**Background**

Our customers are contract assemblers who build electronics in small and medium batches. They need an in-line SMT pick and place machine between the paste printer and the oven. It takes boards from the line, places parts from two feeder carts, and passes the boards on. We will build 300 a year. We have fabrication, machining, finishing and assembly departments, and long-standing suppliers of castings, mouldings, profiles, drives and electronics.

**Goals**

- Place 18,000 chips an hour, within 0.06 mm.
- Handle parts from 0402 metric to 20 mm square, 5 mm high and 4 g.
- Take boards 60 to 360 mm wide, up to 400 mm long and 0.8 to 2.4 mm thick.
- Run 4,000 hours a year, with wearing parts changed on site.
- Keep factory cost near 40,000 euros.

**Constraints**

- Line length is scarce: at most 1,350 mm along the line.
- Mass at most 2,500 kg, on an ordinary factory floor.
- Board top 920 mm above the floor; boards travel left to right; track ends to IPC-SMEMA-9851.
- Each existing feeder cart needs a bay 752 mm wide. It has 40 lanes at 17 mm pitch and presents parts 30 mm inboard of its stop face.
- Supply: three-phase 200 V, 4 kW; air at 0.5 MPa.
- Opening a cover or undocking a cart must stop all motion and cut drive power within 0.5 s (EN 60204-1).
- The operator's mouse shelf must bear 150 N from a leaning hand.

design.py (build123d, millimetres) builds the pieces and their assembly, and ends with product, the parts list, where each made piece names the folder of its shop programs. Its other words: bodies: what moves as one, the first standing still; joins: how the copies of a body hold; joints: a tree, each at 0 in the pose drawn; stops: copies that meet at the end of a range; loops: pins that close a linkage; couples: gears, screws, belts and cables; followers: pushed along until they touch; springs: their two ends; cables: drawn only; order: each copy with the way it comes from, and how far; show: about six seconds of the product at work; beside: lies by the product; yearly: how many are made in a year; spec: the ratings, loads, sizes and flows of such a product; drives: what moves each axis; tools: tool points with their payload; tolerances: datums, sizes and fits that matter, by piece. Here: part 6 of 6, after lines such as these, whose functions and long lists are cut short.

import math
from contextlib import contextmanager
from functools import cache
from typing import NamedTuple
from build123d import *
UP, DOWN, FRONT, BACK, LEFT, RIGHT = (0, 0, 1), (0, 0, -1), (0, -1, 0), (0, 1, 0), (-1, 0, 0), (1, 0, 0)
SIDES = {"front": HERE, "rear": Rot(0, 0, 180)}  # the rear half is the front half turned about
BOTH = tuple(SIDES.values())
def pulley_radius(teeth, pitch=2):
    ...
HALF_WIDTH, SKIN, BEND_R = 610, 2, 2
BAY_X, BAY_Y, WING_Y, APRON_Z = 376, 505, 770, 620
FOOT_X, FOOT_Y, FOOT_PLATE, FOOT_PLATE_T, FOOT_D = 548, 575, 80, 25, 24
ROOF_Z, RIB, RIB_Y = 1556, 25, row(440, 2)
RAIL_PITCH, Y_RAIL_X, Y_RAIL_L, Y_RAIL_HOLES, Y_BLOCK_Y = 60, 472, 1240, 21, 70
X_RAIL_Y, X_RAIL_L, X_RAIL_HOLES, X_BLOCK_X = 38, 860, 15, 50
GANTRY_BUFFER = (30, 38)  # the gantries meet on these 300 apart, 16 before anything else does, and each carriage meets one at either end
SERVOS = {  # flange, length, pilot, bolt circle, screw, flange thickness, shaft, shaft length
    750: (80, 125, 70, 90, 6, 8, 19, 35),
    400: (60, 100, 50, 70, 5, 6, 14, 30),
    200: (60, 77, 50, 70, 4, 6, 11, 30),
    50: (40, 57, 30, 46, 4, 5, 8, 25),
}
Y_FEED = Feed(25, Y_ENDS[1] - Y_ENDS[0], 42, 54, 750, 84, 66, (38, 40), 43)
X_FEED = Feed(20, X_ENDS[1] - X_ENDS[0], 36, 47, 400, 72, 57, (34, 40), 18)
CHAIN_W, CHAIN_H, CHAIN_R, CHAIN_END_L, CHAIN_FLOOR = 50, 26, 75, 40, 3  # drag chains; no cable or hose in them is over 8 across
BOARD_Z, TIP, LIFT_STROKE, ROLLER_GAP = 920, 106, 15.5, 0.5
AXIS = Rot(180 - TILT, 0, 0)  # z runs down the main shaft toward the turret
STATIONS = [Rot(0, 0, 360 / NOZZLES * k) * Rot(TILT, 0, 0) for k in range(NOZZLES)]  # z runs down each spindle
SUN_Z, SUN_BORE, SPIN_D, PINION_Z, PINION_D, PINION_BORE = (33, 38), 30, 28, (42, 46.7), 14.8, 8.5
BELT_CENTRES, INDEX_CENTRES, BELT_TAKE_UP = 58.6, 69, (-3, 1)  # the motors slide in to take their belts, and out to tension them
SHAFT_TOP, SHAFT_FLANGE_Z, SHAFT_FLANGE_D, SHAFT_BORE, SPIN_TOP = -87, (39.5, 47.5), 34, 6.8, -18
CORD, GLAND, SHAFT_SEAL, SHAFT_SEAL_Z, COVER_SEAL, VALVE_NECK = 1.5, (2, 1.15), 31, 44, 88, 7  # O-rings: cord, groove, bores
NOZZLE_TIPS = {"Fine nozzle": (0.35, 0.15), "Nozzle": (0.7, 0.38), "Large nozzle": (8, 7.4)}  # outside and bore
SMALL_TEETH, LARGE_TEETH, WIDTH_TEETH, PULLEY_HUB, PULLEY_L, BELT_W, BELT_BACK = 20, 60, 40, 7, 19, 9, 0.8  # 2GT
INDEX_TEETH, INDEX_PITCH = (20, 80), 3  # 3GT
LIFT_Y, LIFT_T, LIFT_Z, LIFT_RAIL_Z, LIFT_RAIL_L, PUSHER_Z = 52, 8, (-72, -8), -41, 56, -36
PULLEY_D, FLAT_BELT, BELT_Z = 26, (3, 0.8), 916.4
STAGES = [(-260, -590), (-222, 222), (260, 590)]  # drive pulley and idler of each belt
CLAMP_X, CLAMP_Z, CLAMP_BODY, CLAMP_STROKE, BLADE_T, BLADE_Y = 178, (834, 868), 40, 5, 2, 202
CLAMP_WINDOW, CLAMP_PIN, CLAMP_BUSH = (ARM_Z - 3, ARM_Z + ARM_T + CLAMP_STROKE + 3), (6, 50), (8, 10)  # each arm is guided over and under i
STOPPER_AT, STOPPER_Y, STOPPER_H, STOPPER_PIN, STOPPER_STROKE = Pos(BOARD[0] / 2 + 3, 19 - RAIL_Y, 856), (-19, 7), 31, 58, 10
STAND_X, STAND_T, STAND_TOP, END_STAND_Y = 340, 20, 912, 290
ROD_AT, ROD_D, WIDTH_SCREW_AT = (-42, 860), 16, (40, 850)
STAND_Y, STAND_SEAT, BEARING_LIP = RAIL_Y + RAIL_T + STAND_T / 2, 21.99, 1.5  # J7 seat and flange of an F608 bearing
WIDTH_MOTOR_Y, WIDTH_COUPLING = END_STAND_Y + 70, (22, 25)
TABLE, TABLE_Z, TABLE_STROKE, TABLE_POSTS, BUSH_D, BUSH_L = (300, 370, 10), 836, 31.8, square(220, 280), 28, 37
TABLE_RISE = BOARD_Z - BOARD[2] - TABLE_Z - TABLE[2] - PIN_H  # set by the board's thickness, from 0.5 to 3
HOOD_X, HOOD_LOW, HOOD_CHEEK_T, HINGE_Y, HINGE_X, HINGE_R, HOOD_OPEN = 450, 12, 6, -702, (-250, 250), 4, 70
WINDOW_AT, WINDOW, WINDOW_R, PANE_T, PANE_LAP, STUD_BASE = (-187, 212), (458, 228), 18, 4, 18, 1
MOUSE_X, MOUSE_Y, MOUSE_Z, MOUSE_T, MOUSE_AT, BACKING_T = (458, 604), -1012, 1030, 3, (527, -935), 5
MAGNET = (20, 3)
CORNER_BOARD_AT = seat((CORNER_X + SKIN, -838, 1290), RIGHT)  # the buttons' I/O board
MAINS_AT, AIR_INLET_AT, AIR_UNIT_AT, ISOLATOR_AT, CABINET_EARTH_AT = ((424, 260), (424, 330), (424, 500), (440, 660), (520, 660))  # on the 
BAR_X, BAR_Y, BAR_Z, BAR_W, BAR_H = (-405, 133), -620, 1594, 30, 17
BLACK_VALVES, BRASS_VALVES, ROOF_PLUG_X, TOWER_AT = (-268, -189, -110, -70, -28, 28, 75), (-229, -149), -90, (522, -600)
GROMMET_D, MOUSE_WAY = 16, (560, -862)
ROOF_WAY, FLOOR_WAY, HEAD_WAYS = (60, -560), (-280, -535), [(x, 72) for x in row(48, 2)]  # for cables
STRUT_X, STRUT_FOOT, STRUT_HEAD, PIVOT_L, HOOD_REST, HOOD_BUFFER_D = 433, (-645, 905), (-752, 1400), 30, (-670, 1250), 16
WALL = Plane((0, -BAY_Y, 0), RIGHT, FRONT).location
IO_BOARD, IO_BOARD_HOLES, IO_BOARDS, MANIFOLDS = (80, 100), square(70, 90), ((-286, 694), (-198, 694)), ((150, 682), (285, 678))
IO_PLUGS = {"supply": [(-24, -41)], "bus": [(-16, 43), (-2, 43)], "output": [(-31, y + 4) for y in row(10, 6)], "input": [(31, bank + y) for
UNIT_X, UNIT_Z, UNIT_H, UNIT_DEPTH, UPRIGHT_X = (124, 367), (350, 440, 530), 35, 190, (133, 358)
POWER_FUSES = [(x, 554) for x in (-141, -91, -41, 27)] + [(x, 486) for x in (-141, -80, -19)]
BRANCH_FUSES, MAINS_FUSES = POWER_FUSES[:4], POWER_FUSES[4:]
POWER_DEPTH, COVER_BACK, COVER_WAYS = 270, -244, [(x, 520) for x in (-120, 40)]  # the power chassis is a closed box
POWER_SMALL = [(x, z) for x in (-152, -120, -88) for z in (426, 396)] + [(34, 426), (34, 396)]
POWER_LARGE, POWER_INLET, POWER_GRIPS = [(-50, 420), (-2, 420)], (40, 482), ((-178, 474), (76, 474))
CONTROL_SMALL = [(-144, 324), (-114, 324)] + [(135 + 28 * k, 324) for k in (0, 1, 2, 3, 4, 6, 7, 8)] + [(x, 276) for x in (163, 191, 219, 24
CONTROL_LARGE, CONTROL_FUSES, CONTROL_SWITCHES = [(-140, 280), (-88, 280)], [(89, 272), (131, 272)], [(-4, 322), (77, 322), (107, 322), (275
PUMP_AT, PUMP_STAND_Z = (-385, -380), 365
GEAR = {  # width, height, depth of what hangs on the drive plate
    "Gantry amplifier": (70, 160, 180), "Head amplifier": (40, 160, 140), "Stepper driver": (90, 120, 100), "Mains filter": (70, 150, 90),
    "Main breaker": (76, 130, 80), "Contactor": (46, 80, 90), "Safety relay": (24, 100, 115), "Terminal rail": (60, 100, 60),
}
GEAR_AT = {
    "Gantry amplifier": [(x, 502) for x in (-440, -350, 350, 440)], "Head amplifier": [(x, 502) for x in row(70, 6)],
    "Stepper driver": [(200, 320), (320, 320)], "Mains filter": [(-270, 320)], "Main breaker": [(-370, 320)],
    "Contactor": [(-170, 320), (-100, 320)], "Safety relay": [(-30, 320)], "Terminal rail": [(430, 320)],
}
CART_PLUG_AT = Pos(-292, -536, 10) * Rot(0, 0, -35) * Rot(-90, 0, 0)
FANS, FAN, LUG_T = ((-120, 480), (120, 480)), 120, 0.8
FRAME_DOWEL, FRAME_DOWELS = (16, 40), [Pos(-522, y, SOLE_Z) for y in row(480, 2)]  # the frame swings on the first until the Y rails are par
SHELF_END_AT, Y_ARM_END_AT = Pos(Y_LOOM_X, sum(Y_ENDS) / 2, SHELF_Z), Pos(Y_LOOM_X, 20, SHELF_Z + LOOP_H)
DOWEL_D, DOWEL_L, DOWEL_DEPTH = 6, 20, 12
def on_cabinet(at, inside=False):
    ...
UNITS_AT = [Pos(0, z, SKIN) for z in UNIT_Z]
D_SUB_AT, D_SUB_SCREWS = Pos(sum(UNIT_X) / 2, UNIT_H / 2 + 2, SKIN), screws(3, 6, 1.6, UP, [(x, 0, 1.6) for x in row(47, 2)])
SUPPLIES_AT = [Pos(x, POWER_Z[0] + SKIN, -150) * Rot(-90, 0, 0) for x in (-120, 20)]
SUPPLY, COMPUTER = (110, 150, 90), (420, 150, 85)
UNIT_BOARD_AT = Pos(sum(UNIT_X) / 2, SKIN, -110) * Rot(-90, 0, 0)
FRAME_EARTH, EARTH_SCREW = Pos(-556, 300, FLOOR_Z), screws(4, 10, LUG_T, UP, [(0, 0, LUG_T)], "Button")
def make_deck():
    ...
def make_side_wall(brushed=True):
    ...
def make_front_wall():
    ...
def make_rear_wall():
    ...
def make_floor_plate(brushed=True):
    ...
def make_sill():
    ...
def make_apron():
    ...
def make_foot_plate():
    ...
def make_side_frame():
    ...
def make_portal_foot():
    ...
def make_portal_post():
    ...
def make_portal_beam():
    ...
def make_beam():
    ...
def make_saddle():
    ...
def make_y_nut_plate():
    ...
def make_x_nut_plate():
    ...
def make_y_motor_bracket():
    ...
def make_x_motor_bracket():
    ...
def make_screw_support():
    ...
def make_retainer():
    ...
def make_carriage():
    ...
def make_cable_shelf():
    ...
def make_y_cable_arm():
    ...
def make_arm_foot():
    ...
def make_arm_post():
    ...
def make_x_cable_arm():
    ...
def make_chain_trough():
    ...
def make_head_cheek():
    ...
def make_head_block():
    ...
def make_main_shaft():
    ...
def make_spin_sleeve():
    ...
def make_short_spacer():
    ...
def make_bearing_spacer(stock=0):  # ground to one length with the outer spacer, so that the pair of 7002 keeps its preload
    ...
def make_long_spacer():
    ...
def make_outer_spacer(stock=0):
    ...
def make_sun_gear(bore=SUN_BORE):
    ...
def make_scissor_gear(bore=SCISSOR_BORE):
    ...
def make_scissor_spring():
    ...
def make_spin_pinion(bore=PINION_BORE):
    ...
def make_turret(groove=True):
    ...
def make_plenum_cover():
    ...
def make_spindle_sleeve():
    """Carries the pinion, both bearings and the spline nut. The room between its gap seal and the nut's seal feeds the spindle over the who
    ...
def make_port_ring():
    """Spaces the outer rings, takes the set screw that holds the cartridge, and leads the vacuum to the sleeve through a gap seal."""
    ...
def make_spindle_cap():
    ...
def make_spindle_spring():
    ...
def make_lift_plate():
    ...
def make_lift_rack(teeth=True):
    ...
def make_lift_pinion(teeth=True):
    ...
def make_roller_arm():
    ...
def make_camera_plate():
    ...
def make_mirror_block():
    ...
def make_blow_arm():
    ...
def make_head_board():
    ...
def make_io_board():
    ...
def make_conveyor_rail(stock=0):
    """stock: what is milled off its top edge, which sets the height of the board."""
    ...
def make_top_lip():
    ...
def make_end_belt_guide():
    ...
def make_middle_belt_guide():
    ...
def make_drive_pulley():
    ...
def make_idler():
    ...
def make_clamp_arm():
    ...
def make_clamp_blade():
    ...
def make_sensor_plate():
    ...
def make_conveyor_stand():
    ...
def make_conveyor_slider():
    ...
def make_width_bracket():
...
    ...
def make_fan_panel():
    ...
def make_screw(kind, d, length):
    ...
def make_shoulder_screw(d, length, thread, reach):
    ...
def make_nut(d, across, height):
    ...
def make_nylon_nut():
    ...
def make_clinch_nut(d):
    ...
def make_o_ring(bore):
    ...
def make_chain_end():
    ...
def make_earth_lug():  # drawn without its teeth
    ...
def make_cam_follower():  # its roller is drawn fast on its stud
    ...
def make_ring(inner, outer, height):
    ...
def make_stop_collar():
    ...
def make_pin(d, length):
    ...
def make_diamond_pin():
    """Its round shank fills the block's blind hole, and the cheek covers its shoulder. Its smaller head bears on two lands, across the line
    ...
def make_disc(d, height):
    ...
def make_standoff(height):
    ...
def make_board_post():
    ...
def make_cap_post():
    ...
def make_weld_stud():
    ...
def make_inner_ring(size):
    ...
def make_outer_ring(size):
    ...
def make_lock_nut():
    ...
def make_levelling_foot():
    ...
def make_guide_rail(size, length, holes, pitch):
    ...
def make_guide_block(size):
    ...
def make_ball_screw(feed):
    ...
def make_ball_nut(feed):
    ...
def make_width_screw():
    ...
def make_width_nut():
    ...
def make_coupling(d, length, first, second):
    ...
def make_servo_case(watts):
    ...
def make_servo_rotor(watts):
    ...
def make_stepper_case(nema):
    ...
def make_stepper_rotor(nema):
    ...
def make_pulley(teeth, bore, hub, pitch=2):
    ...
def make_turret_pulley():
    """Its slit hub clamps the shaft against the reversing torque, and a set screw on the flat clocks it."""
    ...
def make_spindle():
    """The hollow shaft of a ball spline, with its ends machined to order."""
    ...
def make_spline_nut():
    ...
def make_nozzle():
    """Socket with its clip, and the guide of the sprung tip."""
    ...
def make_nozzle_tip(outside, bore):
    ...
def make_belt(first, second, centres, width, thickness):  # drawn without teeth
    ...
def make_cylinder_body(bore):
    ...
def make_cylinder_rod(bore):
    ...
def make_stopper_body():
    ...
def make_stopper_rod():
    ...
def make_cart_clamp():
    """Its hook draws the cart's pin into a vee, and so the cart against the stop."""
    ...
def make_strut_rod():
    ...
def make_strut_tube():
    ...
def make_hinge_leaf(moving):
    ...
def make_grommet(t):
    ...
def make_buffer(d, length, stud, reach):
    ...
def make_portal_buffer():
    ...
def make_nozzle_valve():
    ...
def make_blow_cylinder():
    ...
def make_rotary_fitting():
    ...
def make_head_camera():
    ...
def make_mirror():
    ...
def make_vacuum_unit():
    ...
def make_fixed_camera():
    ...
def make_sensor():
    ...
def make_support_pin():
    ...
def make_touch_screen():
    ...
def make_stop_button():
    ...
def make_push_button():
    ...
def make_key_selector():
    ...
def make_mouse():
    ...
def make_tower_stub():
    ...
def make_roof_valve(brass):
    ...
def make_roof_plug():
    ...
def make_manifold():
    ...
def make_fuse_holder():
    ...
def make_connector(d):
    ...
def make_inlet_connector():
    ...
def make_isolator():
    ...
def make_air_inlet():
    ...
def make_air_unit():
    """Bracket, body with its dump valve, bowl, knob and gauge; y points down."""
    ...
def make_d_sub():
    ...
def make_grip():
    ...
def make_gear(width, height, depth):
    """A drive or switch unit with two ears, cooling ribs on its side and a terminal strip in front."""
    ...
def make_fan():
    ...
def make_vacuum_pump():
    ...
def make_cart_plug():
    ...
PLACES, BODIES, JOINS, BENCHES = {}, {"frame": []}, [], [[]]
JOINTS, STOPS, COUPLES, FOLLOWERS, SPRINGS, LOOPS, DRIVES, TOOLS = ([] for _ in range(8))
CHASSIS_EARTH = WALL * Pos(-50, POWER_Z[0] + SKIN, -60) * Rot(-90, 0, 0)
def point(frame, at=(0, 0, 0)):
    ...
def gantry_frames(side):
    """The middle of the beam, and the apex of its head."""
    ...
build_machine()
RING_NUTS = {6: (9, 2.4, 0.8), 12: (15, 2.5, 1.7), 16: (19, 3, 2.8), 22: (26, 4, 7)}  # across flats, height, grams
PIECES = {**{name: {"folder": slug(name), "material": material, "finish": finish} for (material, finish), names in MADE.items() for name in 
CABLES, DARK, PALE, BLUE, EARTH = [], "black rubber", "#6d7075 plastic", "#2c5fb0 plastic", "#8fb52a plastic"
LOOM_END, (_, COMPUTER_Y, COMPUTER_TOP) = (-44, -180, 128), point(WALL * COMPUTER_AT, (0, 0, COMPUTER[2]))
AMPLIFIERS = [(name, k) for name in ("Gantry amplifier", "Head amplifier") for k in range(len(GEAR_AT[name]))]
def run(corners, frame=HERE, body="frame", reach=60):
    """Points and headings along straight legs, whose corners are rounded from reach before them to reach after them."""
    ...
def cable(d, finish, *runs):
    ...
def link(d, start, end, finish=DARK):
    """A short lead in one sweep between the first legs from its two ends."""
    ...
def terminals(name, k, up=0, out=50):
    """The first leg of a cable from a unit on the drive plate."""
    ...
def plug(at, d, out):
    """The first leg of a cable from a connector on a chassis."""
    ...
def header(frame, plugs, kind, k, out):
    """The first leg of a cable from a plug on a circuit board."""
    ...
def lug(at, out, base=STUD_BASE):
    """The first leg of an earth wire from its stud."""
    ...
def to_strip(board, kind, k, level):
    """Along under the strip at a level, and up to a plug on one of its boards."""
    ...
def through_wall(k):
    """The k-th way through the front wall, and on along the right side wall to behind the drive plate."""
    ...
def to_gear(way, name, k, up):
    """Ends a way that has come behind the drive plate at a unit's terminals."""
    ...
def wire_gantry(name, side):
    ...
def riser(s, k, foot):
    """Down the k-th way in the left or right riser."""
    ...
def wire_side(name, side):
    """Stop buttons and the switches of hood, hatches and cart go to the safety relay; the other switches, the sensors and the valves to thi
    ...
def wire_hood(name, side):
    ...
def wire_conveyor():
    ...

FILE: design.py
def wire_supply():
    """Mains, earth and air from the supply cabinet."""
    rear = SIDES["rear"]

    def inside(at, *depths, up=0):
        return [point(rear * on_cabinet(at, True), (0, -up, depth)) for depth in depths]

    def to_rail(x, level, up):
        return [(x, 600, level), (x, 380, level), *terminals("Terminal rail", 0, up, 70)[::-1]]

    aside = [(-470, 776, 300), (-470, 776, 590)]
    cable(12, DARK, run(inside(MAINS_AT, 16, 62) + aside + [(-ISOLATOR_AT[0], 750, 600), *inside(ISOLATOR_AT, 88, 50, up=-12)], reach=36))
    along = [(-462, 700, 560), (-462, 700, 256), (-462, 484, 256), (370, 484, 256), (370, 400, 360)]
    cable(12, DARK, run(inside(ISOLATOR_AT, 50, 138, up=12) + along + terminals("Main breaker", 0, 40, 70)[:1], reach=40))
    cable(4, EARTH, run(lug(rear * on_cabinet(CABINET_EARTH_AT, True), 24) + [(-561, 790, 620), (-484, 700, 560), (-484, 700, 268), *to_rail(-484, 268, -30)], reach=14))
    cable(4, EARTH, run(lug(FRAME_EARTH, 40, 0) + terminals("Terminal rail", 0, -38, 60)[::-1], reach=20))
    cable(4, EARTH, run(terminals("Main breaker", 0, -44, 190) + terminals("Terminal rail", 0, -20, 210)[::-1], reach=30))
    inlet = [(POWER_INLET[0] - 8, depth - BAY_Y - SKIN, POWER_INLET[1] - 6) for depth in (14, 40)]
    cable(4, EARTH, run(inlet + lug(CHASSIS_EARTH, 30)[::-1], reach=14))
    unit = rear * on_cabinet(AIR_UNIT_AT, True) * Pos(0, 0, STUD_BASE)
    cable(8, BLUE, run(inside(AIR_INLET_AT, 18, 77) + [point(unit, (0, 20, 76))], reach=36))
    cable(4, PALE, run([point(unit, (0, -40, z)) for z in (90, 150)] + [(-472, 680, 244), (-472, 452, 244), (30, 452, 244), *terminals("Safety relay", 0, -38, 90)[::-1]], reach=30))
    (first, low), (second, z) = MANIFOLDS
    outlet, feed = [point(unit, (-10, -10, depth)) for depth in (96, 200)], [(360, -560, 570), (366, -516, z - 26), (second + 52, -516, z - 26)]
    cable(8, BLUE, run(outlet + [point(rear, corner) for corner in feed], reach=26))
    across = [(-450, 636, 232), (-450, 468, 232), (566, 468, 232), *through_wall(18)[::-1], (450, -566, 480)]
    cable(8, DARK, run([*[point(unit, (10, 10, depth)) for depth in (96, 160)], (-450, 636, 440), *across, *feed], reach=30))
    for side in BOTH:
        link(8, *[[point(side, (x + s * out, -516, level - 26)) for out in (52, 62)] for x, level, s in ((second, z, -1), (first, low, 1))])
        blow = [(first - 52, -516, low - 26), (first - 84, -524, low - 26), (first - 84, -556, 590), (-420, -556, 590), (-508, -706, 590), (-508, -706, 800), (-508, -736, 860)]
        lane, end, floor = point(SHELF_END_AT, (14, 0, CHAIN_FLOOR + 2))
        cable(4, BLUE, run(blow + [(lane, -736, 1000), (lane, -736, floor), (lane, end, floor)], side, reach=30))  # beside the head's loom, into its drag chain


def wire_drives():
    chain = [("Main breaker", 0), ("Mains filter", 0), ("Contactor", 0), ("Contactor", 1), ("Head amplifier", 2)]
    for a, b in zip(chain, chain[1:]):
        cable(8, DARK, run(terminals(*a, -20, 44) + terminals(*b, 20 if b[1] < 2 else -50, 44)[::-1], reach=34))
    bus = sorted(AMPLIFIERS, key=lambda unit: GEAR_AT[unit[0]][unit[1]])
    for a, b in [*zip(bus, bus[1:]), (("Stepper driver", 0), ("Stepper driver", 1))]:
        cable(8, DARK, run(terminals(*a, 44, 34) + terminals(*b, 32, 34)[::-1], reach=34))
    cable(5, PALE, run(terminals("Safety relay", 0, -30, 30) + terminals("Contactor", 1, 0, 55)[::-1], reach=30))
    for x, z in FANS:
        cable(3, DARK, run([(-x, BAY_Y - 25, z - 56), (-x, BAY_Y - 60, z - 56), *terminals("Terminal rail", 0, 30, 170)[::-1]], reach=30))
    inlet = [(POWER_INLET[0], -BAY_Y - SKIN - y, POWER_INLET[1]) for y in (34, 92)]
    heavy = [(inlet, ("Mains filter", 0)), (plug(POWER_LARGE[1], 22, 48), ("Stepper driver", 1)), (plug(POWER_LARGE[0], 22, 44), ("Contactor", 1)),
             (plug(CONTROL_LARGE[1], 22, 26), ("Safety relay", 0)), (plug(CONTROL_LARGE[0], 22, 22), ("Head amplifier", 5))]
    for k, (start, load) in enumerate(heavy):
        (x, y, z), level = start[1], 300 + 15 * k
        sag = [(x - 20, -612, 226 + 5 * k), (-170, -614 + 4 * k, 224 + 5 * k)] if z > 300 else [(x - 10, -590, 236), (x - 90, -580, 240)]
        back = [(-400, -590, level), (-540, -580, level), (-540, 400 + 14 * k, level)]
        cable(14 - k, DARK, run(start + sag + back + terminals(*load, -28 + 12 * (k == 4), 110 + 14 * k)[::-1], reach=110))
    for k, (at, unit) in enumerate(zip(CONTROL_SMALL[2:8] + CONTROL_SMALL[10:], AMPLIFIERS + [("Stepper driver", 0), ("Stepper driver", 1)])):
        y, z = -572 - 7 * (k % 5), 226 + 7 * (k % 3) + 14 * (k // 5)
        low = [(at[0] + 20, y, z + 16)] * (at[0] < 290) + [(max(at[0] + 36, 330), y, z)]
        cable(7, PALE, run(to_gear(plug(at, 12, 24) + low + [(425, y - 20, z + 40), *through_wall(k)], *unit, -8), reach=70))


def wire_chassis():
    """Inside the power and the control chassis, and from there to the boards of the rack."""
    def back(at, depth):
        return [(at[0], depth + y - BAY_Y - SKIN, at[1]) for y in (0, 10)]

    def front(x, z):
        return [(x, COMPUTER_Y - COMPUTER[1] / 2 - y, z) for y in (0, 10)]

    def lid(k, x, y):
        return [point(WALL * SUPPLIES_AT[k], (x, y, SUPPLY[2] + z)) for z in (0, 30)]

    for x, z in CONTROL_SMALL + CONTROL_LARGE + CONTROL_FUSES:
        link(3, back((x, z), 28 if (x, z) in CONTROL_FUSES else 18), front(100 + 0.8 * (x - 100), 270 + 0.2 * (z - 270)), PALE)
    for x, z in POWER_LARGE:
        link(3, back((x, z), 18), front(x + 30 * (-70 < x < -30), z + 8))
    for k, at in enumerate(POWER_SMALL):
        fuse = BRANCH_FUSES[k // 2]
        cable(3, DARK, run([back(at, 18)[0], (at[0], -456, at[1]), (fuse[0], -456, fuse[1]), back(fuse, 28)[0]], reach=14))
    for at, depth in [(at, 28) for at in POWER_FUSES] + [(POWER_INLET, 14)]:
        link(3, back(at, depth), lid(int(at[0] > -50), at[0] % 40 - 20, -30))
    for k, at in enumerate(UNITS_AT):
        frame, level = WALL * at * UNIT_BOARD_AT, UNIT_Z[k] + 56
        x, y, z = point(WALL * at * D_SUB_AT, (0, 0, -10))
        cable(4, PALE, run([(x, y, z), (x, y + 20, z), (x, y + 30, level), *header(frame, IO_PLUGS, "input", 4, 36)[::-1]], reach=16))
        (x, z), end = COVER_WAYS[1], header(frame, IO_PLUGS, "supply", 0, 32)
        start = [back(BRANCH_FUSES[3], 28)[0], (BRANCH_FUSES[3][0], -440, BRANCH_FUSES[3][1]), (x, -320, z), (x, -232, z)]
        cable(3, DARK, run([*start, (170 + 6 * k, -232, 506), (170 + 6 * k, -296, 506), (200 + 6 * k, -296, level), *end[::-1]], reach=16))
        x, end = 160 + 12 * k, header(frame, IO_PLUGS, "bus", 0, 36)
        cable(4, PALE, run([(x, -302, COMPUTER_TOP), (x, -302, level), *end[::-1]], reach=20))

def wire_bay():
    cable(8, DARK, run([(PUMP_AT[0], PUMP_AT[1] + 85, PUMP_STAND_Z + 80), (PUMP_AT[0], -200, PUMP_STAND_Z + 80), (COVER_WAYS[0][0], -200, COVER_WAYS[0][1]), (COVER_WAYS[0][0], -400, COVER_WAYS[0][1]), (MAINS_FUSES[0][0], 26 - BAY_Y, MAINS_FUSES[0][1])], reach=40))
    for into_loom in ([(-530, -380, 590), (-545, -400, 486), (-545, -460, 474)], [(-440, 60, 590), (-440, 60, 622), (400, 420, 622), (420, 450, 520), (440, 450, 330)]):
        cable(10, BLUE, run([(PUMP_AT[0] + 30, PUMP_AT[1] - 66, PUMP_STAND_Z + 165), (PUMP_AT[0] + 30, PUMP_AT[1] - 66, 590), *into_loom], reach=40))
    rear = [point(BOTH[1], corner) for corner in [(-470, -600, 270), (-470, -600, 596), (-420, -548, 596)]]
    loads = [("Safety relay", 0), ("Gantry amplifier", 1), ("Gantry amplifier", 2), ("Terminal rail", 0)]
    for k, at in enumerate(POWER_SMALL[:6]):
        y, z = -566 - 5 * k, 246 - 3 * k
        way = plug(at, 12, 22) + [(at[0] + 70, y, 330), (60, y, z + 16), (300, y - 10, z - 6), (420, y - 30, 280)]
        if k < len(loads):
            way = to_gear(way + through_wall(12 + k), *loads[k], -16)
        elif k == len(loads):
            way += through_wall(16) + [(470, 440, 270), *rear, *[point(BOTH[1], corner) for corner in to_strip(0, "supply", 0, 596)]]
        else:
            way += [(450, -560, 480), (410, -540, 596), *to_strip(0, "supply", 0, 596)]
        cable(5, PALE, run(way, reach=70))
    to_corner = [(440, -560, 340), *riser(1, 7, 340)[::-1], (500, -790, 1300), *header(CORNER_BOARD_AT, IO_PLUGS, "bus", 0, 30)[::-1]]
    cable(6, PALE, run(plug(CONTROL_SMALL[8], 12, 30) + to_corner, reach=30))
    onward = [(-340, -548, 737), (-340, -548, 590), (440, -556, 590), *through_wall(17), (478, 440, 270), *rear]
    cable(4, PALE, run(to_strip(0, "bus", 0, 0)[:0:-1] + onward + [point(BOTH[1], corner) for corner in to_strip(0, "bus", 0, 596)], reach=40))
    cable(8, "#c9c6bd plastic", run([point(CART_PLUG_AT), point(CART_PLUG_AT, (0, 0, 40)), (*FLOOR_WAY, 120), (*FLOOR_WAY, 300), (-200, -580, 330), *plug(CONTROL_SMALL[0], 12, 36)[::-1]], reach=40))
    side = HALF_WIDTH + 6
    hanging = [(592, MOUSE_AT[1], MOUSE_Z + 12), (592, -880, MOUSE_Z + 30), (*MOUSE_WAY, MOUSE_Z + 40), (*MOUSE_WAY, 985), (580, -856, 930), (552, -856, 800), (side, -856, 676),
               (side, -780, 640), (side, -734, 240), (side, -730, 156), (550, -730, 156), (550, -730, 240)]
    under = [(420, -620, 232), (-60, -630, 230), *plug(CONTROL_SMALL[1], 12, 60)[::-1]]
    cable(3, DARK, run([(MOUSE_AT[0] + 52, MOUSE_AT[1], MOUSE_Z + 12), *hanging, *under], reach=40))


def wire_roof():
    """One harness, in which each valve and switch has cores of its own, and its own plug on the strip."""
    valves = sorted(BLACK_VALVES + BRASS_VALVES)
    for a, b in zip(valves, valves[1:]):
        cable(3, DARK, run([(x, BAR_Y + BAR_W / 2 + y, ROOF_Z + 12) for x, y in ((a + 6, 0), (a + 6, 14), (b - 6, 14), (b - 6, 0))], reach=12))
    over = [(-274, -639, ROOF_Z + 13), (-274, -662, ROOF_Z + 13), (-302, -652, 1590), (-268, BAR_Y, 1650), (-246, BAR_Y, 1626), (-170, BAR_Y, 1654), (-156, BAR_Y, 1616), (-26, BAR_Y, 1616), (18, -610, 1684)]
    inside = [(*ROOF_WAY, 1600), (*ROOF_WAY, 1512), (160, -560, 1512), (560, -560, 1525), (560, -610, 1490), (560, -790, 1470)]
    *trunk, fork = over + inside + riser(1, 8, 596) + [(420, -548, 596), (-140, -548, 596)]
    cable(7, DARK, run([*trunk, fork], reach=40))
    for plug_at in [(0, "output", k) for k in range(6)] + [(1, "output", 5), (0, "input", 6), (0, "input", 7)]:
        cable(3, DARK, run([fork, *to_strip(*plug_at, 596)], reach=16))


def wire_machine():
    for name, side in SIDES.items():
        wire_gantry(name, side)
        wire_side(name, side)
        wire_hood(name, side)
    for wire in (wire_supply, wire_conveyor, wire_drives, wire_chassis, wire_bay, wire_roof):
        wire()


wire_machine()


# ---------------------------------------------------------------- At work: one head places while the other picks
def stroke(*names):
    return [{"move": {f"{name} lift": depth for name in names}, "seconds": 0.2} for depth in (LIFT_STROKE - 3, 0)]


BELTS = {f"{name} belt {k + 1}": 720 * s for name, s in zip(SIDES, (1, -1)) for k in range(len(STAGES))}
SHOW = [
    {"move": {"width": -120, "front X": 60, "stopper": STOPPER_STROKE, **BELTS}, "seconds": 0.9},
    {"move": {"front clamp": CLAMP_STROKE, "rear clamp": CLAMP_STROKE, "table": TABLE_RISE}, "seconds": 0.3},
    *stroke("front"),
    {"move": {"front turret": 360, "front spin": 22.5, "front X": -120, "front Y": 395, "rear X": -154}, "seconds": 1.1},
    *stroke(*SIDES),
    {"move": {"front spin": 0, "front X": 0, "front Y": 0, "rear turret": 360, "rear spin": 45, "rear X": -260, "rear Y": 495}, "seconds": 1.1},
    *stroke(*SIDES),
    {"move": {"rear spin": 0, "rear X": 0, "rear Y": 0, "front clamp": 0, "rear clamp": 0, "table": 0, "stopper": 0}, "seconds": 0.9},
    {"move": {belt: 2 * turn for belt, turn in BELTS.items()}, "seconds": 0.5},
]
FRONT_HEAD = gantry_frames(SIDES["front"])[1]

if __name__ == "__main__":
    assembly = Compound(children=[
        *[at * make_floor_plate() for at in PLACES["Floor plate"]],  # Floor plate
        *[at * make_sill() for at in PLACES["Sill"]],  # Sill
        *[at * make_side_wall() for at in PLACES["Side wall"]],  # Side wall
        *[at * make_front_wall() for at in PLACES["Front wall"]],  # Front wall
        *[at * make_rear_wall() for at in PLACES["Rear wall"]],  # Rear wall
        *[at * make_deck() for at in PLACES["Deck"]],  # Deck
        *[at * make_apron() for at in PLACES["Apron"]],  # Apron
        *[at * make_foot_plate() for at in PLACES["Foot plate"]],  # Foot plate
        *[at * make_side_frame() for at in PLACES["Side frame"]],  # Side frame
        *[at * make_table_post() for at in PLACES["Table post"]],  # Table post
        *[at * make_support_table() for at in PLACES["Support table"]],  # Support table
        *[at * make_pump_stand() for at in PLACES["Pump stand"]],  # Pump stand
        *[at * make_drive_plate() for at in PLACES["Drive plate"]],  # Drive plate
        *[at * make_rear_panel() for at in PLACES["Rear panel"]],  # Rear panel
        *[at * make_control_chassis() for at in PLACES["Control chassis"]],  # Control chassis
        *[at * make_power_chassis() for at in PLACES["Power chassis"]],  # Power chassis
        *[at * make_rack_upright() for at in PLACES["Rack upright"]],  # Rack upright
        *[at * make_unit_chassis() for at in PLACES["Unit chassis"]],  # Unit chassis
        *[at * make_io_board() for at in PLACES["I/O board"]],  # I/O board
        *[at * make_io_strip() for at in PLACES["I/O strip"]],  # I/O strip
        *[at * make_conveyor_stand() for at in PLACES["Conveyor stand"]],  # Conveyor stand
        *[at * make_conveyor_slider() for at in PLACES["Conveyor slider"]],  # Conveyor slider
        *[at * make_tensioner_bracket() for at in PLACES["Tensioner bracket"]],  # Tensioner bracket
        *[at * make_width_bracket() for at in PLACES["Width bracket"]],  # Width bracket
        *[at * make_conveyor_rail() for at in PLACES["Conveyor rail"]],  # Conveyor rail
        *[at * make_drive_pulley() for at in PLACES["Drive pulley"]],  # Drive pulley
        *[at * make_idler() for at in PLACES["Idler"]],  # Idler
        *[at * make_end_belt_guide() for at in PLACES["End belt guide"]],  # End belt guide
        *[at * make_middle_belt_guide() for at in PLACES["Middle belt guide"]],  # Middle belt guide
        *[at * make_clamp_arm() for at in PLACES["Clamp arm"]],  # Clamp arm
        *[at * make_clamp_blade() for at in PLACES["Clamp blade"]],  # Clamp blade
        *[at * make_top_lip() for at in PLACES["Top lip"]],  # Top lip
        *[at * make_sensor_plate() for at in PLACES["Sensor plate"]],  # Sensor plate
        *[at * make_reject_bin() for at in PLACES["Reject bin"]],  # Reject bin
        *[at * make_cart_guide() for at in PLACES["Cart guide"]],  # Cart guide
        *[at * make_cart_stop() for at in PLACES["Cart stop"]],  # Cart stop
        *[at * make_member_post() for at in PLACES["Member post"]],  # Member post
        *[at * make_cross_member() for at in PLACES["Cross member"]],  # Cross member
        *[at * make_switch_post() for at in PLACES["Switch post"]],  # Switch post
        *[at * make_wear_plate() for at in PLACES["Wear plate"]],  # Wear plate
        *[at * make_left_floor_guide() for at in PLACES["Left floor guide"]],  # Left floor guide
        *[at * make_right_floor_guide() for at in PLACES["Right floor guide"]],  # Right floor guide
        *[at * make_saddle() for at in PLACES["Saddle"]],  # Saddle
        *[at * make_beam() for at in PLACES["Beam"]],  # Beam
        *[at * make_carriage() for at in PLACES["Carriage"]],  # Carriage
        *[at * make_x_nut_plate() for at in PLACES["X nut plate"]],  # X nut plate
        *[at * make_head_block() for at in PLACES["Head block"]],  # Head block
        *[at * make_outer_spacer() for at in PLACES["Outer spacer"]],  # Outer spacer
        *[at * make_bearing_spacer() for at in PLACES["Bearing spacer"]],  # Bearing spacer
        *[at * make_retainer() for at in PLACES["Retainer"]],  # Retainer
        *[at * make_main_shaft() for at in PLACES["Main shaft"]],  # Main shaft
        *[at * make_long_spacer() for at in PLACES["Long spacer"]],  # Long spacer
        *[at * make_spin_sleeve() for at in PLACES["Spin sleeve"]],  # Spin sleeve
        *[at * make_sun_gear() for at in PLACES["Sun gear"]],  # Sun gear
        *[at * make_short_spacer() for at in PLACES["Short spacer"]],  # Short spacer
        *[at * make_turret() for at in PLACES["Turret"]],  # Turret
        *[at * make_plenum_cover() for at in PLACES["Plenum cover"]],  # Plenum cover
        *[at * make_spin_pinion() for at in PLACES["Spin pinion"]],  # Spin pinion
        *[at * make_spindle_sleeve() for at in PLACES["Spindle sleeve"]],  # Spindle sleeve
        *[at * make_scissor_gear() for at in PLACES["Scissor gear"]],  # Scissor gear
        *[at * make_scissor_spring() for at in PLACES["Scissor spring"]],  # Scissor spring
        *[at * make_port_ring() for at in PLACES["Port ring"]],  # Port ring
        *[at * make_spindle_cap() for at in PLACES["Spindle cap"]],  # Spindle cap
        *[at * make_blow_arm() for at in PLACES["Blow arm"]],  # Blow arm
        *[at * make_arm_foot() for at in PLACES["Arm foot"]],  # Arm foot
        *[at * make_arm_post() for at in PLACES["Arm post"]],  # Arm post
        *[at * make_chain_trough() for at in PLACES["Chain trough"]],  # Chain trough
        *[at * make_power_cover() for at in PLACES["Power cover"]],  # Power cover
        *[at * make_fan_panel() for at in PLACES["Fan panel"]],  # Fan panel
        *[at * make_spindle_spring() for at in PLACES["Spindle spring"]],  # Spindle spring
        *[at * make_head_cheek() for at in PLACES["Head cheek"]],  # Head cheek
        *[at * make_lift_plate() for at in PLACES["Lift plate"]],  # Lift plate
        *[at * make_lift_pinion() for at in PLACES["Lift pinion"]],  # Lift pinion
        *[at * make_lift_rack() for at in PLACES["Lift rack"]],  # Lift rack
        *[at * make_roller_arm() for at in PLACES["Roller arm"]],  # Roller arm
        *[at * make_camera_plate() for at in PLACES["Camera plate"]],  # Camera plate
        *[at * make_mirror_block() for at in PLACES["Mirror block"]],  # Mirror block
        *[at * make_head_board() for at in PLACES["Head board"]],  # Head board
        *[at * make_x_motor_bracket() for at in PLACES["X motor bracket"]],  # X motor bracket
        *[at * make_screw_support() for at in PLACES["Screw support"]],  # Screw support
        *[at * make_y_nut_plate() for at in PLACES["Y nut plate"]],  # Y nut plate
        *[at * make_y_motor_bracket() for at in PLACES["Y motor bracket"]],  # Y motor bracket
        *[at * make_x_cable_arm() for at in PLACES["X cable arm"]],  # X cable arm
        *[at * make_cable_shelf() for at in PLACES["Cable shelf"]],  # Cable shelf
        *[at * make_y_cable_arm() for at in PLACES["Y cable arm"]],  # Y cable arm
        *[at * make_portal_beam() for at in PLACES["Portal beam"]],  # Portal beam
        *[at * make_portal_post() for at in PLACES["Portal post"]],  # Portal post
        *[at * make_portal_foot() for at in PLACES["Portal foot"]],  # Portal foot
        *[at * make_roof() for at in PLACES["Roof"]],  # Roof
        *[at * make_roof_rib() for at in PLACES["Roof rib"]],  # Roof rib
        *[at * make_roof_bar() for at in PLACES["Roof bar"]],  # Roof bar
        *[at * make_roof_cap() for at in PLACES["Roof cap"]],  # Roof cap
        *[at * make_hood() for at in PLACES["Hood"]],  # Hood
        *[at * make_hood_cheek() for at in PLACES["Hood cheek"]],  # Hood cheek
        *[at * make_window() for at in PLACES["Window"]],  # Window
        *[at * make_handle_bar() for at in PLACES["Handle bar"]],  # Handle bar
        *[at * make_left_corner() for at in PLACES["Left corner"]],  # Left corner
        *[at * make_outer_cheek() for at in PLACES["Outer cheek"]],  # Outer cheek
        *[at * make_inner_cheek() for at in PLACES["Inner cheek"]],  # Inner cheek
        *[at * make_left_cabinet() for at in PLACES["Left cabinet"]],  # Left cabinet
        *[at * make_hatch_strap() for at in PLACES["Hatch strap"]],  # Hatch strap
        *[at * make_hatch_bracket() for at in PLACES["Hatch bracket"]],  # Hatch bracket
        *[at * make_left_hatch() for at in PLACES["Left hatch"]],  # Left hatch
        *[at * make_right_corner() for at in PLACES["Right corner"]],  # Right corner
        *[at * make_shelf_backing() for at in PLACES["Shelf backing"]],  # Shelf backing
        *[at * make_right_cabinet() for at in PLACES["Right cabinet"]],  # Right cabinet
        *[at * make_right_hatch() for at in PLACES["Right hatch"]],  # Right hatch
        *[at * make_supply_cabinet() for at in PLACES["Supply cabinet"]],  # Supply cabinet
        *[at * make_lower_panel() for at in PLACES["Lower panel"]],  # Lower panel
        *[at * make_upper_panel() for at in PLACES["Upper panel"]],  # Upper panel
        *[at * make_mouse_shelf() for at in PLACES["Mouse shelf"]],  # Mouse shelf
        *[at * make_earth_lug() for at in PLACES["Earth lug"]],  # Earth lug
        *[at * make_levelling_foot() for at in PLACES["Levelling foot"]],  # Levelling foot
        *[at * make_nut(FOOT_D, 36, 21.5) for at in PLACES["Nut M24"]],  # Nut M24
        *[at * make_guide_rail(25, Y_RAIL_L, Y_RAIL_HOLES, RAIL_PITCH) for at in PLACES["Y rail"]],  # Y rail
        *[at * make_ring(ROD_D + 0.04, BUSH_D - 0.03, BUSH_L) for at in PLACES["Ball bush"]],  # Ball bush
        *[at * make_cylinder_body(32) for at in PLACES["Table actuator body"]],  # Table actuator body
        *[at * make_cylinder_rod(32) for at in PLACES["Table actuator rod"]],  # Table actuator rod
        *[at * make_support_pin() for at in PLACES["Support pin"]],  # Support pin
        *[at * make_clinch_nut(5) for at in PLACES["Clinch nut M5"]],  # Clinch nut M5
        *[at * make_vacuum_pump() for at in PLACES["Vacuum pump"]],  # Vacuum pump
        *[at * make_gear(*GEAR["Gantry amplifier"]) for at in PLACES["Gantry amplifier"]],  # Gantry amplifier
        *[at * make_gear(*GEAR["Head amplifier"]) for at in PLACES["Head amplifier"]],  # Head amplifier
        *[at * make_gear(*GEAR["Stepper driver"]) for at in PLACES["Stepper driver"]],  # Stepper driver
        *[at * make_gear(*GEAR["Mains filter"]) for at in PLACES["Mains filter"]],  # Mains filter
        *[at * make_gear(*GEAR["Main breaker"]) for at in PLACES["Main breaker"]],  # Main breaker
        *[at * make_gear(*GEAR["Contactor"]) for at in PLACES["Contactor"]],  # Contactor
        *[at * make_gear(*GEAR["Safety relay"]) for at in PLACES["Safety relay"]],  # Safety relay
        *[at * make_gear(*GEAR["Terminal rail"]) for at in PLACES["Terminal rail"]],  # Terminal rail
        *[at * make_clinch_nut(4) for at in PLACES["Clinch nut M4"]],  # Clinch nut M4
        *[at * make_fan() for at in PLACES["Fan"]],  # Fan
        *[at * make_fuse_holder() for at in PLACES["Fuse holder"]],  # Fuse holder
        *[at * make_nut(12, *RING_NUTS[12][:2]) for at in PLACES["Ring nut M12"]],  # Ring nut M12
        *[at * make_connector(12) for at in PLACES["Small connector"]],  # Small connector
        *[at * make_connector(22) for at in PLACES["Large connector"]],  # Large connector
        *[at * make_nut(22, *RING_NUTS[22][:2]) for at in PLACES["Ring nut M22"]],  # Ring nut M22
        *[at * make_grip() for at in PLACES["Grip"]],  # Grip
        *[at * make_gear(*COMPUTER) for at in PLACES["Motion computer"]],  # Motion computer
        *[at * make_weld_stud() for at in PLACES["Weld stud"]],  # Weld stud
        *[at * make_nylon_nut() for at in PLACES["Nylon nut M4"]],  # Nylon nut M4
        *[at * make_inlet_connector() for at in PLACES["Inlet connector"]],  # Inlet connector
        *[at * make_nut(3, 5.5, 2.4) for at in PLACES["Nut M3"]],  # Nut M3
        *[at * make_gear(*SUPPLY) for at in PLACES["Power supply"]],  # Power supply
        *[at * make_standoff(12) for at in PLACES["Standoff M3x12"]],  # Standoff M3x12
        *[at * make_d_sub() for at in PLACES["D-sub socket"]],  # D-sub socket
        *[at * make_manifold() for at in PLACES["Valve manifold"]],  # Valve manifold
        *[at * make_pin(ROD_D, END_STAND_Y + STAND_Y + STAND_T) for at in PLACES["Guide rod"]],  # Guide rod
        *[at * make_stop_collar() for at in PLACES["Stop collar"]],  # Stop collar
        *[at * make_inner_ring("F608") for at in PLACES["Bearing F608 inner ring"]],  # Bearing F608 inner ring
        *[at * make_outer_ring("F608") for at in PLACES["Bearing F608 outer ring"]],  # Bearing F608 outer ring
        *[at * make_width_screw() for at in PLACES["Width screw"]],  # Width screw
        *[at * make_width_nut() for at in PLACES["Width nut"]],  # Width nut
        *[at * make_pulley(WIDTH_TEETH, 8, 16) for at in PLACES["Width pulley"]],  # Width pulley
        *[at * make_belt(pulley_radius(WIDTH_TEETH), pulley_radius(WIDTH_TEETH), 2 * (STAND_X + WIDTH_SCREW_AT[0]), BELT_W, BELT_BACK) for at in PLACES["Width belt"]],  # Width belt
        *[at * make_cam_follower() for at in PLACES["Cam follower"]],  # Cam follower
        *[at * make_nut(6, 10, 5.2) for at in PLACES["Nut M6"]],  # Nut M6
        *[at * make_coupling(*WIDTH_COUPLING, 8, 8) for at in PLACES["Width coupling"]],  # Width coupling
        *[at * make_stepper_case(23) for at in PLACES["Width stepper case"]],  # Width stepper case
        *[at * make_stepper_rotor(23) for at in PLACES["Width stepper rotor"]],  # Width stepper rotor
        *[at * make_stepper_case(14) for at in PLACES["Belt stepper case"]],  # Belt stepper case
        *[at * make_stepper_rotor(14) for at in PLACES["Belt stepper rotor"]],  # Belt stepper rotor
        *[at * make_shoulder_screw(6, 6, 5, 9) for at in PLACES["Idler pin"]],  # Idler pin
        *[at * make_belt(PULLEY_D / 2, PULLEY_D / 2, STAGES[2][1] - STAGES[2][0], *FLAT_BELT) for at in PLACES["End belt"]],  # End belt
        *[at * make_belt(PULLEY_D / 2, PULLEY_D / 2, STAGES[1][1] - STAGES[1][0], *FLAT_BELT) for at in PLACES["Middle belt"]],  # Middle belt
        *[at * make_cylinder_body(25) for at in PLACES["Clamp cylinder body"]],  # Clamp cylinder body
        *[at * make_cylinder_rod(25) for at in PLACES["Clamp cylinder rod"]],  # Clamp cylinder rod
        *[at * make_sensor() for at in PLACES["Photo sensor"]],  # Photo sensor
        *[at * make_fixed_camera() for at in PLACES["Fixed camera"]],  # Fixed camera
        *[at * make_sensor() for at in PLACES["Safety switch"]],  # Safety switch
        *[at * make_guide_block(25) for at in PLACES["Y block"]],  # Y block
        *[at * make_guide_rail(20, X_RAIL_L, X_RAIL_HOLES, RAIL_PITCH) for at in PLACES["X rail"]],  # X rail
        *[at * make_guide_block(20) for at in PLACES["X block"]],  # X block
        *[at * make_inner_ring("7002") for at in PLACES["Bearing 7002 inner ring"]],  # Bearing 7002 inner ring
        *[at * make_outer_ring("7002") for at in PLACES["Bearing 7002 outer ring"]],  # Bearing 7002 outer ring
        *[at * make_servo_case(50) for at in PLACES["Servo 50 W case"]],  # Servo 50 W case
        *[at * make_servo_rotor(50) for at in PLACES["Servo 50 W rotor"]],  # Servo 50 W rotor
        *[at * make_inner_ring("6802") for at in PLACES["Bearing 6802 inner ring"]],  # Bearing 6802 inner ring
        *[at * make_outer_ring("6802") for at in PLACES["Bearing 6802 outer ring"]],  # Bearing 6802 outer ring
        *[at * make_pulley(LARGE_TEETH, SPIN_D, 38) for at in PLACES["Spin pulley"]],  # Spin pulley
        *[at * make_pulley(SMALL_TEETH, 8, 16) for at in PLACES["Small pulley"]],  # Small pulley
        *[at * make_belt(pulley_radius(LARGE_TEETH), pulley_radius(SMALL_TEETH), BELT_CENTRES, BELT_W, BELT_BACK) for at in PLACES["Head belt"]],  # Head belt
        *[at * make_o_ring(SHAFT_SEAL) for at in PLACES["Shaft seal"]],  # Shaft seal
        *[at * make_o_ring(COVER_SEAL) for at in PLACES["Cover seal"]],  # Cover seal
        *[at * make_nozzle_valve() for at in PLACES["Nozzle valve"]],  # Nozzle valve
        *[at * make_lock_nut() for at in PLACES["Lock nut"]],  # Lock nut
        *[at * make_rotary_fitting() for at in PLACES["Rotary fitting"]],  # Rotary fitting
        *[at * make_guide_rail(9, LIFT_RAIL_L, 3, 20) for at in PLACES["Lift rail"]],  # Lift rail
        *[at * make_sensor() for at in PLACES["Home sensor"]],  # Home sensor
        *[at * make_guide_block(9) for at in PLACES["Lift block"]],  # Lift block
        *[at * make_pin(3, 16) for at in PLACES["Dowel 3x16"]],  # Dowel 3x16
        *[at * make_ring(3, 7, 3) for at in PLACES["Lift roller"]],  # Lift roller
        *[at * make_head_camera() for at in PLACES["Head camera"]],  # Head camera
        *[at * make_mirror() for at in PLACES["Mirror"]],  # Mirror
        *[at * make_nut(6, *RING_NUTS[6][:2]) for at in PLACES["Ring nut M6"]],  # Ring nut M6
        *[at * make_vacuum_unit() for at in PLACES["Vacuum unit"]],  # Vacuum unit
        *[at * make_standoff(16) for at in PLACES["Standoff M3x16"]],  # Standoff M3x16
        *[at * make_portal_buffer() for at in PLACES["Portal buffer"]],  # Portal buffer
        *[at * make_ball_screw(X_FEED) for at in PLACES["X ball screw"]],  # X ball screw
        *[at * make_ball_nut(X_FEED) for at in PLACES["X ball nut"]],  # X ball nut
        *[at * make_coupling(*X_FEED.coupling, 12, 14) for at in PLACES["X coupling"]],  # X coupling
        *[at * make_servo_case(400) for at in PLACES["Servo 400 W case"]],  # Servo 400 W case
        *[at * make_servo_rotor(400) for at in PLACES["Servo 400 W rotor"]],  # Servo 400 W rotor
        *[at * make_inner_ring("6002") for at in PLACES["Bearing 6002 inner ring"]],  # Bearing 6002 inner ring
        *[at * make_outer_ring("6002") for at in PLACES["Bearing 6002 outer ring"]],  # Bearing 6002 outer ring
        *[at * make_ball_screw(Y_FEED) for at in PLACES["Y ball screw"]],  # Y ball screw
        *[at * make_ball_nut(Y_FEED) for at in PLACES["Y ball nut"]],  # Y ball nut
        *[at * make_coupling(*Y_FEED.coupling, 12, 19) for at in PLACES["Y coupling"]],  # Y coupling
        *[at * make_servo_case(750) for at in PLACES["Servo 750 W case"]],  # Servo 750 W case
        *[at * make_servo_rotor(750) for at in PLACES["Servo 750 W rotor"]],  # Servo 750 W rotor
        *[at * make_buffer(HOOD_BUFFER_D, 12, 5, 6) for at in PLACES["Hood buffer"]],  # Hood buffer
        *[at * make_tower_stub() for at in PLACES["Tower stub"]],  # Tower stub
        *[at * make_nut(16, *RING_NUTS[16][:2]) for at in PLACES["Ring nut M16"]],  # Ring nut M16
        *[at * make_roof_valve(False) for at in PLACES["Black valve"]],  # Black valve
        *[at * make_roof_valve(True) for at in PLACES["Brass valve"]],  # Brass valve
        *[at * make_board_post() for at in PLACES["Board post"]],  # Board post
        *[at * make_cap_post() for at in PLACES["Cap post"]],  # Cap post
        *[at * make_strut_rod() for at in PLACES["Gas spring rod"]],  # Gas spring rod
        *[at * make_strut_tube() for at in PLACES["Gas spring tube"]],  # Gas spring tube
        *[at * make_shoulder_screw(8, PIVOT_L, 6, HOOD_CHEEK_T) for at in PLACES["Strut pin"]],  # Strut pin
        *[at * make_touch_screen() for at in PLACES["Touch screen"]],  # Touch screen
        *[at * make_hinge_leaf(False) for at in PLACES["Hinge fixed leaf"]],  # Hinge fixed leaf
        *[at * make_hinge_leaf(True) for at in PLACES["Hinge moving leaf"]],  # Hinge moving leaf
        *[at * make_ring(22.3, 60, 1) for at in PLACES["Stop legend disc"]],  # Stop legend disc
        *[at * make_stop_button() for at in PLACES["Emergency stop"]],  # Emergency stop
        *[at * make_disc(*MAGNET) for at in PLACES["Magnet"]],  # Magnet
        *[at * make_push_button() for at in PLACES["Push button"]],  # Push button
        *[at * make_key_selector() for at in PLACES["Key selector"]],  # Key selector
        *[at * make_air_inlet() for at in PLACES["Air inlet"]],  # Air inlet
        *[at * make_isolator() for at in PLACES["Isolator"]],  # Isolator
        *[at * make_air_unit() for at in PLACES["Air unit"]],  # Air unit
        *[at * make_cart_plug() for at in PLACES["Cart plug"]],  # Cart plug
        *[at * make_grommet(MOUSE_T) for at in PLACES["Shelf grommet"]],  # Shelf grommet
        *[at * make_grommet(SKIN) for at in PLACES["Roof grommet"]],  # Roof grommet
        *[at * make_spindle() for at in PLACES["Spindle"]],  # Spindle
        *[at * make_spline_nut() for at in PLACES["Spline nut"]],  # Spline nut
        *[at * make_nozzle() for at in PLACES["Fine nozzle"]],  # Fine nozzle
        *[at * make_nozzle_tip(*NOZZLE_TIPS["Fine nozzle"]) for at in PLACES["Fine nozzle tip"]],  # Fine nozzle tip
        *[at * make_nozzle() for at in PLACES["Nozzle"]],  # Nozzle
        *[at * make_nozzle_tip(*NOZZLE_TIPS["Nozzle"]) for at in PLACES["Nozzle tip"]],  # Nozzle tip
        *[at * make_nozzle() for at in PLACES["Large nozzle"]],  # Large nozzle
        *[at * make_nozzle_tip(*NOZZLE_TIPS["Large nozzle"]) for at in PLACES["Large nozzle tip"]],  # Large nozzle tip
        *[at * make_inner_ring("6700") for at in PLACES["Bearing 6700 inner ring"]],  # Bearing 6700 inner ring
        *[at * make_outer_ring("6700") for at in PLACES["Bearing 6700 outer ring"]],  # Bearing 6700 outer ring
        *[at * make_inner_ring("F6700") for at in PLACES["Bearing F6700 inner ring"]],  # Bearing F6700 inner ring
        *[at * make_outer_ring("F6700") for at in PLACES["Bearing F6700 outer ring"]],  # Bearing F6700 outer ring
        *[at * make_servo_case(200) for at in PLACES["Servo 200 W case"]],  # Servo 200 W case
        *[at * make_servo_rotor(200) for at in PLACES["Servo 200 W rotor"]],  # Servo 200 W rotor
        *[at * make_turret_pulley() for at in PLACES["Turret pulley"]],  # Turret pulley
        *[at * make_pulley(INDEX_TEETH[0], SERVOS[200][6], 19, INDEX_PITCH) for at in PLACES["Index pulley"]],  # Index pulley
        *[at * make_belt(*[pulley_radius(teeth, INDEX_PITCH) for teeth in INDEX_TEETH[::-1]], INDEX_CENTRES, BELT_W, 1.3) for at in PLACES["Index belt"]],  # Index belt
        *[at * make_blow_cylinder() for at in PLACES["Blow cylinder"]],  # Blow cylinder
        *[at * make_connector(12) for at in PLACES["Servo power plug"]],  # Servo power plug
        *[at * make_connector(12) for at in PLACES["Servo encoder plug"]],  # Servo encoder plug
        *[at * make_nut(4, 7, 3.2) for at in PLACES["Nut M4"]],  # Nut M4
        *[at * make_pin(DOWEL_D, DOWEL_L) for at in PLACES["Dowel 6x20"]],  # Dowel 6x20
        *[at * make_diamond_pin() for at in PLACES["Diamond pin"]],  # Diamond pin
        *[at * make_pin(*FRAME_DOWEL) for at in PLACES["Frame dowel"]],  # Frame dowel
        *[at * make_chain_end() for at in PLACES["Chain end"]],  # Chain end
        *[at * make_buffer(*GANTRY_BUFFER, 8, 12) for at in PLACES["Gantry buffer"]],  # Gantry buffer
        *[at * make_sensor() for at in PLACES["Gantry sensor"]],  # Gantry sensor
        *[at * make_stopper_body() for at in PLACES["Stopper body"]],  # Stopper body
        *[at * make_stopper_rod() for at in PLACES["Stopper rod"]],  # Stopper rod
        *[at * make_pin(*CLAMP_PIN) for at in PLACES["Clamp pin"]],  # Clamp pin
        *[at * make_ring(CLAMP_PIN[0] + 0.04, *CLAMP_BUSH) for at in PLACES["Clamp bush"]],  # Clamp bush
        *[at * make_cart_clamp() for at in PLACES["Cart clamp"]],  # Cart clamp
        *[at * make_roof_plug() for at in PLACES["Roof plug"]],  # Roof plug
        *[at * make_fuse_holder() for at in PLACES["Branch fuse holder"]],  # Branch fuse holder
        *[at * make_connector(22) for at in PLACES["Mains connector"]],  # Mains connector
        *[at * make_grommet(SKIN) for at in PLACES["Cover grommet"]],  # Cover grommet
        *[at * make_mouse() for at in PLACES["Mouse"]],  # Mouse
        *[at * make_screw("Button", 4, 6) for at in PLACES["Button screw M4x6"]],  # Button screw M4x6
        *[at * make_screw("Button", 4, 8) for at in PLACES["Button screw M4x8"]],  # Button screw M4x8

        *[at * make_screw("Button", 4, 10) for at in PLACES["Button screw M4x10"]],  # Button screw M4x10
        *[at * make_screw("Button", 4, 12) for at in PLACES["Button screw M4x12"]],  # Button screw M4x12
        *[at * make_screw("Button", 5, 10) for at in PLACES["Button screw M5x10"]],  # Button screw M5x10
        *[at * make_screw("Button", 5, 12) for at in PLACES["Button screw M5x12"]],  # Button screw M5x12
        *[at * make_screw("Button", 6, 14) for at in PLACES["Button screw M6x14"]],  # Button screw M6x14
        *[at * make_screw("Button", 6, 20) for at in PLACES["Button screw M6x20"]],  # Button screw M6x20
        *[at * make_screw("Cap", 3, 6) for at in PLACES["Cap screw M3x6"]],  # Cap screw M3x6
        *[at * make_screw("Cap", 3, 8) for at in PLACES["Cap screw M3x8"]],  # Cap screw M3x8
        *[at * make_screw("Cap", 3, 10) for at in PLACES["Cap screw M3x10"]],  # Cap screw M3x10
        *[at * make_screw("Cap", 3, 12) for at in PLACES["Cap screw M3x12"]],  # Cap screw M3x12
        *[at * make_screw("Cap", 3, 16) for at in PLACES["Cap screw M3x16"]],  # Cap screw M3x16
        *[at * make_screw("Cap", 3, 20) for at in PLACES["Cap screw M3x20"]],  # Cap screw M3x20
        *[at * make_screw("Cap", 3, 35) for at in PLACES["Cap screw M3x35"]],  # Cap screw M3x35
        *[at * make_screw("Cap", 4, 8) for at in PLACES["Cap screw M4x8"]],  # Cap screw M4x8
        *[at * make_screw("Cap", 4, 10) for at in PLACES["Cap screw M4x10"]],  # Cap screw M4x10
        *[at * make_screw("Cap", 4, 12) for at in PLACES["Cap screw M4x12"]],  # Cap screw M4x12
        *[at * make_screw("Cap", 4, 16) for at in PLACES["Cap screw M4x16"]],  # Cap screw M4x16
        *[at * make_screw("Cap", 4, 30) for at in PLACES["Cap screw M4x30"]],  # Cap screw M4x30
        *[at * make_screw("Cap", 4, 45) for at in PLACES["Cap screw M4x45"]],  # Cap screw M4x45
        *[at * make_screw("Cap", 4, 50) for at in PLACES["Cap screw M4x50"]],  # Cap screw M4x50
        *[at * make_screw("Cap", 5, 12) for at in PLACES["Cap screw M5x12"]],  # Cap screw M5x12
        *[at * make_screw("Cap", 5, 16) for at in PLACES["Cap screw M5x16"]],  # Cap screw M5x16
        *[at * make_screw("Cap", 5, 20) for at in PLACES["Cap screw M5x20"]],  # Cap screw M5x20
        *[at * make_screw("Cap", 5, 25) for at in PLACES["Cap screw M5x25"]],  # Cap screw M5x25
        *[at * make_screw("Cap", 5, 30) for at in PLACES["Cap screw M5x30"]],  # Cap screw M5x30
        *[at * make_screw("Cap", 5, 80) for at in PLACES["Cap screw M5x80"]],  # Cap screw M5x80
        *[at * make_screw("Cap", 6, 12) for at in PLACES["Cap screw M6x12"]],  # Cap screw M6x12
        *[at * make_screw("Cap", 6, 16) for at in PLACES["Cap screw M6x16"]],  # Cap screw M6x16
        *[at * make_screw("Cap", 6, 20) for at in PLACES["Cap screw M6x20"]],  # Cap screw M6x20
        *[at * make_screw("Cap", 6, 25) for at in PLACES["Cap screw M6x25"]],  # Cap screw M6x25
        *[at * make_screw("Cap", 6, 30) for at in PLACES["Cap screw M6x30"]],  # Cap screw M6x30
        *[at * make_screw("Cap", 6, 50) for at in PLACES["Cap screw M6x50"]],  # Cap screw M6x50
        *[at * make_screw("Cap", 8, 25) for at in PLACES["Cap screw M8x25"]],  # Cap screw M8x25
        *[at * make_screw("Cap", 8, 30) for at in PLACES["Cap screw M8x30"]],  # Cap screw M8x30
        *[at * make_screw("Cap", 8, 50) for at in PLACES["Cap screw M8x50"]],  # Cap screw M8x50
        *[at * make_screw("Cap", 8, 60) for at in PLACES["Cap screw M8x60"]],  # Cap screw M8x60
        *[at * make_screw("Cap", 10, 70) for at in PLACES["Cap screw M10x70"]],  # Cap screw M10x70
        *[at * make_screw("Cap", 12, 80) for at in PLACES["Cap screw M12x80"]],  # Cap screw M12x80
        *[at * make_screw("Countersunk", 3, 6) for at in PLACES["Countersunk screw M3x6"]],  # Countersunk screw M3x6
        *[at * make_screw("Countersunk", 3, 10) for at in PLACES["Countersunk screw M3x10"]],  # Countersunk screw M3x10
        *[at * make_screw("Countersunk", 3, 16) for at in PLACES["Countersunk screw M3x16"]],  # Countersunk screw M3x16
        *[at * make_screw("Countersunk", 8, 20) for at in PLACES["Countersunk screw M8x20"]],  # Countersunk screw M8x20
        *[at * make_screw("Set", 3, 4) for at in PLACES["Set screw M3x4"]],  # Set screw M3x4
        *[at * make_screw("Set", 5, 6) for at in PLACES["Set screw M5x6"]],  # Set screw M5x6
        *[at * make_screw("Set", 6, 12) for at in PLACES["Set screw M6x12"]],  # Set screw M6x12
    ])

product = {
    "name": "SMT pick and place machine",
    "yearly": 300,
    "pieces": PIECES,
    "bodies": BODIES,
    "joins": JOINS,
    "joints": JOINTS,
    "stops": STOPS,
    "loops": LOOPS,
    "couples": COUPLES,
    "followers": FOLLOWERS,
    "springs": SPRINGS,
    "drives": DRIVES,
    "tools": TOOLS,
    # 200 V three-phase, 12 A: inlet and main switch on the supply cabinet, 16 A breaker, filter, two contactors, then the amplifiers' bus.
    #   Y servos (750 W, 14 A peak): a gantry amplifier each, by its own 10 mm cable, which holds the encoder's cores too.
    #   X servos (400 W, 8 A peak), turret servos (200 W, 6 A peak), spin and lift servos (50 W, 2.5 A peak): a gantry amplifier and three head amplifiers
    #   for each gantry, by the rolling looms. At the head each servo has a power plug (U, V, W, earth) and an encoder plug (5 V, 0 V, data, battery, screen).
    #   The looms also carry an earth core, the head's 24 V and bus, the cameras, the beam's sensors, and the vacuum and air hoses.
    #   Vacuum pump and both 24 V supplies: by the three 10 A fuses of the power chassis, a closed box. The pump and the second supply are fed from the filter.
    # 24 V, 25 A, first supply, fed from behind the contactors: stepper drivers (six belt steppers of 1.5 A, width stepper and table actuator of 2.8 A).
    # 24 V, 25 A, second supply: computer and screens by the control chassis' fuses; by four 4 A fuses, each for two outlets, the safety relay, contactor coils, fans,
    #   cameras, I/O and head boards, and from these the valves, lamps and sensors, each on a plug of its own.
    #   The boards share one RS-485 bus from the computer; each amplifier and stepper driver has a 7 mm signal cable from it.
    # Four stop buttons, two hood switches, three hatch switches and two cart switches lie in series on the safety relay: a stop of category 1.
    #   Its instant contacts dump the air and make the amplifiers
    #   brake at peak torque (Y from 2 m/s in 0.11 s and 110 mm); after 0.3 s it drops both contactors. Without mains the amplifiers brake dynamically.
    #   No axis has a holding brake. X and Y have a limit sensor at each end, and a sensor on each beam stops both gantries if they close too fast.
    # Earth: the terminal rail, screws in the base, the beams and the carriages, and studs on the supply cabinet, the power chassis, the portals and the hoods;
    #   bolted covers by their masked seats.
    # Air, 0.5 MPa: inlet, filter regulator, manifolds; one valve for each rail's two clamps, one for each cart's two clamps, one for the stopper. The other valves are spare.
    #   A hose leads on to each head's blow-off valve. It sends the blow cylinder onto the working nozzle's valve, which shuts off the vacuum and lets the puff through.
    # Vacuum, 0.08 MPa: pump, loom, vacuum unit, rotary fitting, main shaft, plenum, nozzle valve, port ring, sleeve, spindle, nozzle.
    "cables": CABLES,
    "order": BENCHES[0],
    "show": SHOW,
    "beside": ["Cart plug-1"],
    "tolerances": {"together": [["Deck", "Side frame"]]},
    "spec": {"size": [1220, None, None], "grams": 2200000, "volts": 200, "watts": 4000,
             "loads": [{"on": "Mouse shelf-1", "newtons": 150, "way": list(DOWN), "at": [*MOUSE_AT, MOUSE_Z + MOUSE_T]}],
             "flows": [{"of": "air", "bar": 0.8, "in": point(FRONT_HEAD * AXIS * STATIONS[0], (0, 0, TIP - 1)), "out": point(FRONT_HEAD * AXIS, (0, 0, SHAFT_TOP - 20)), "bore": 1}]},
}
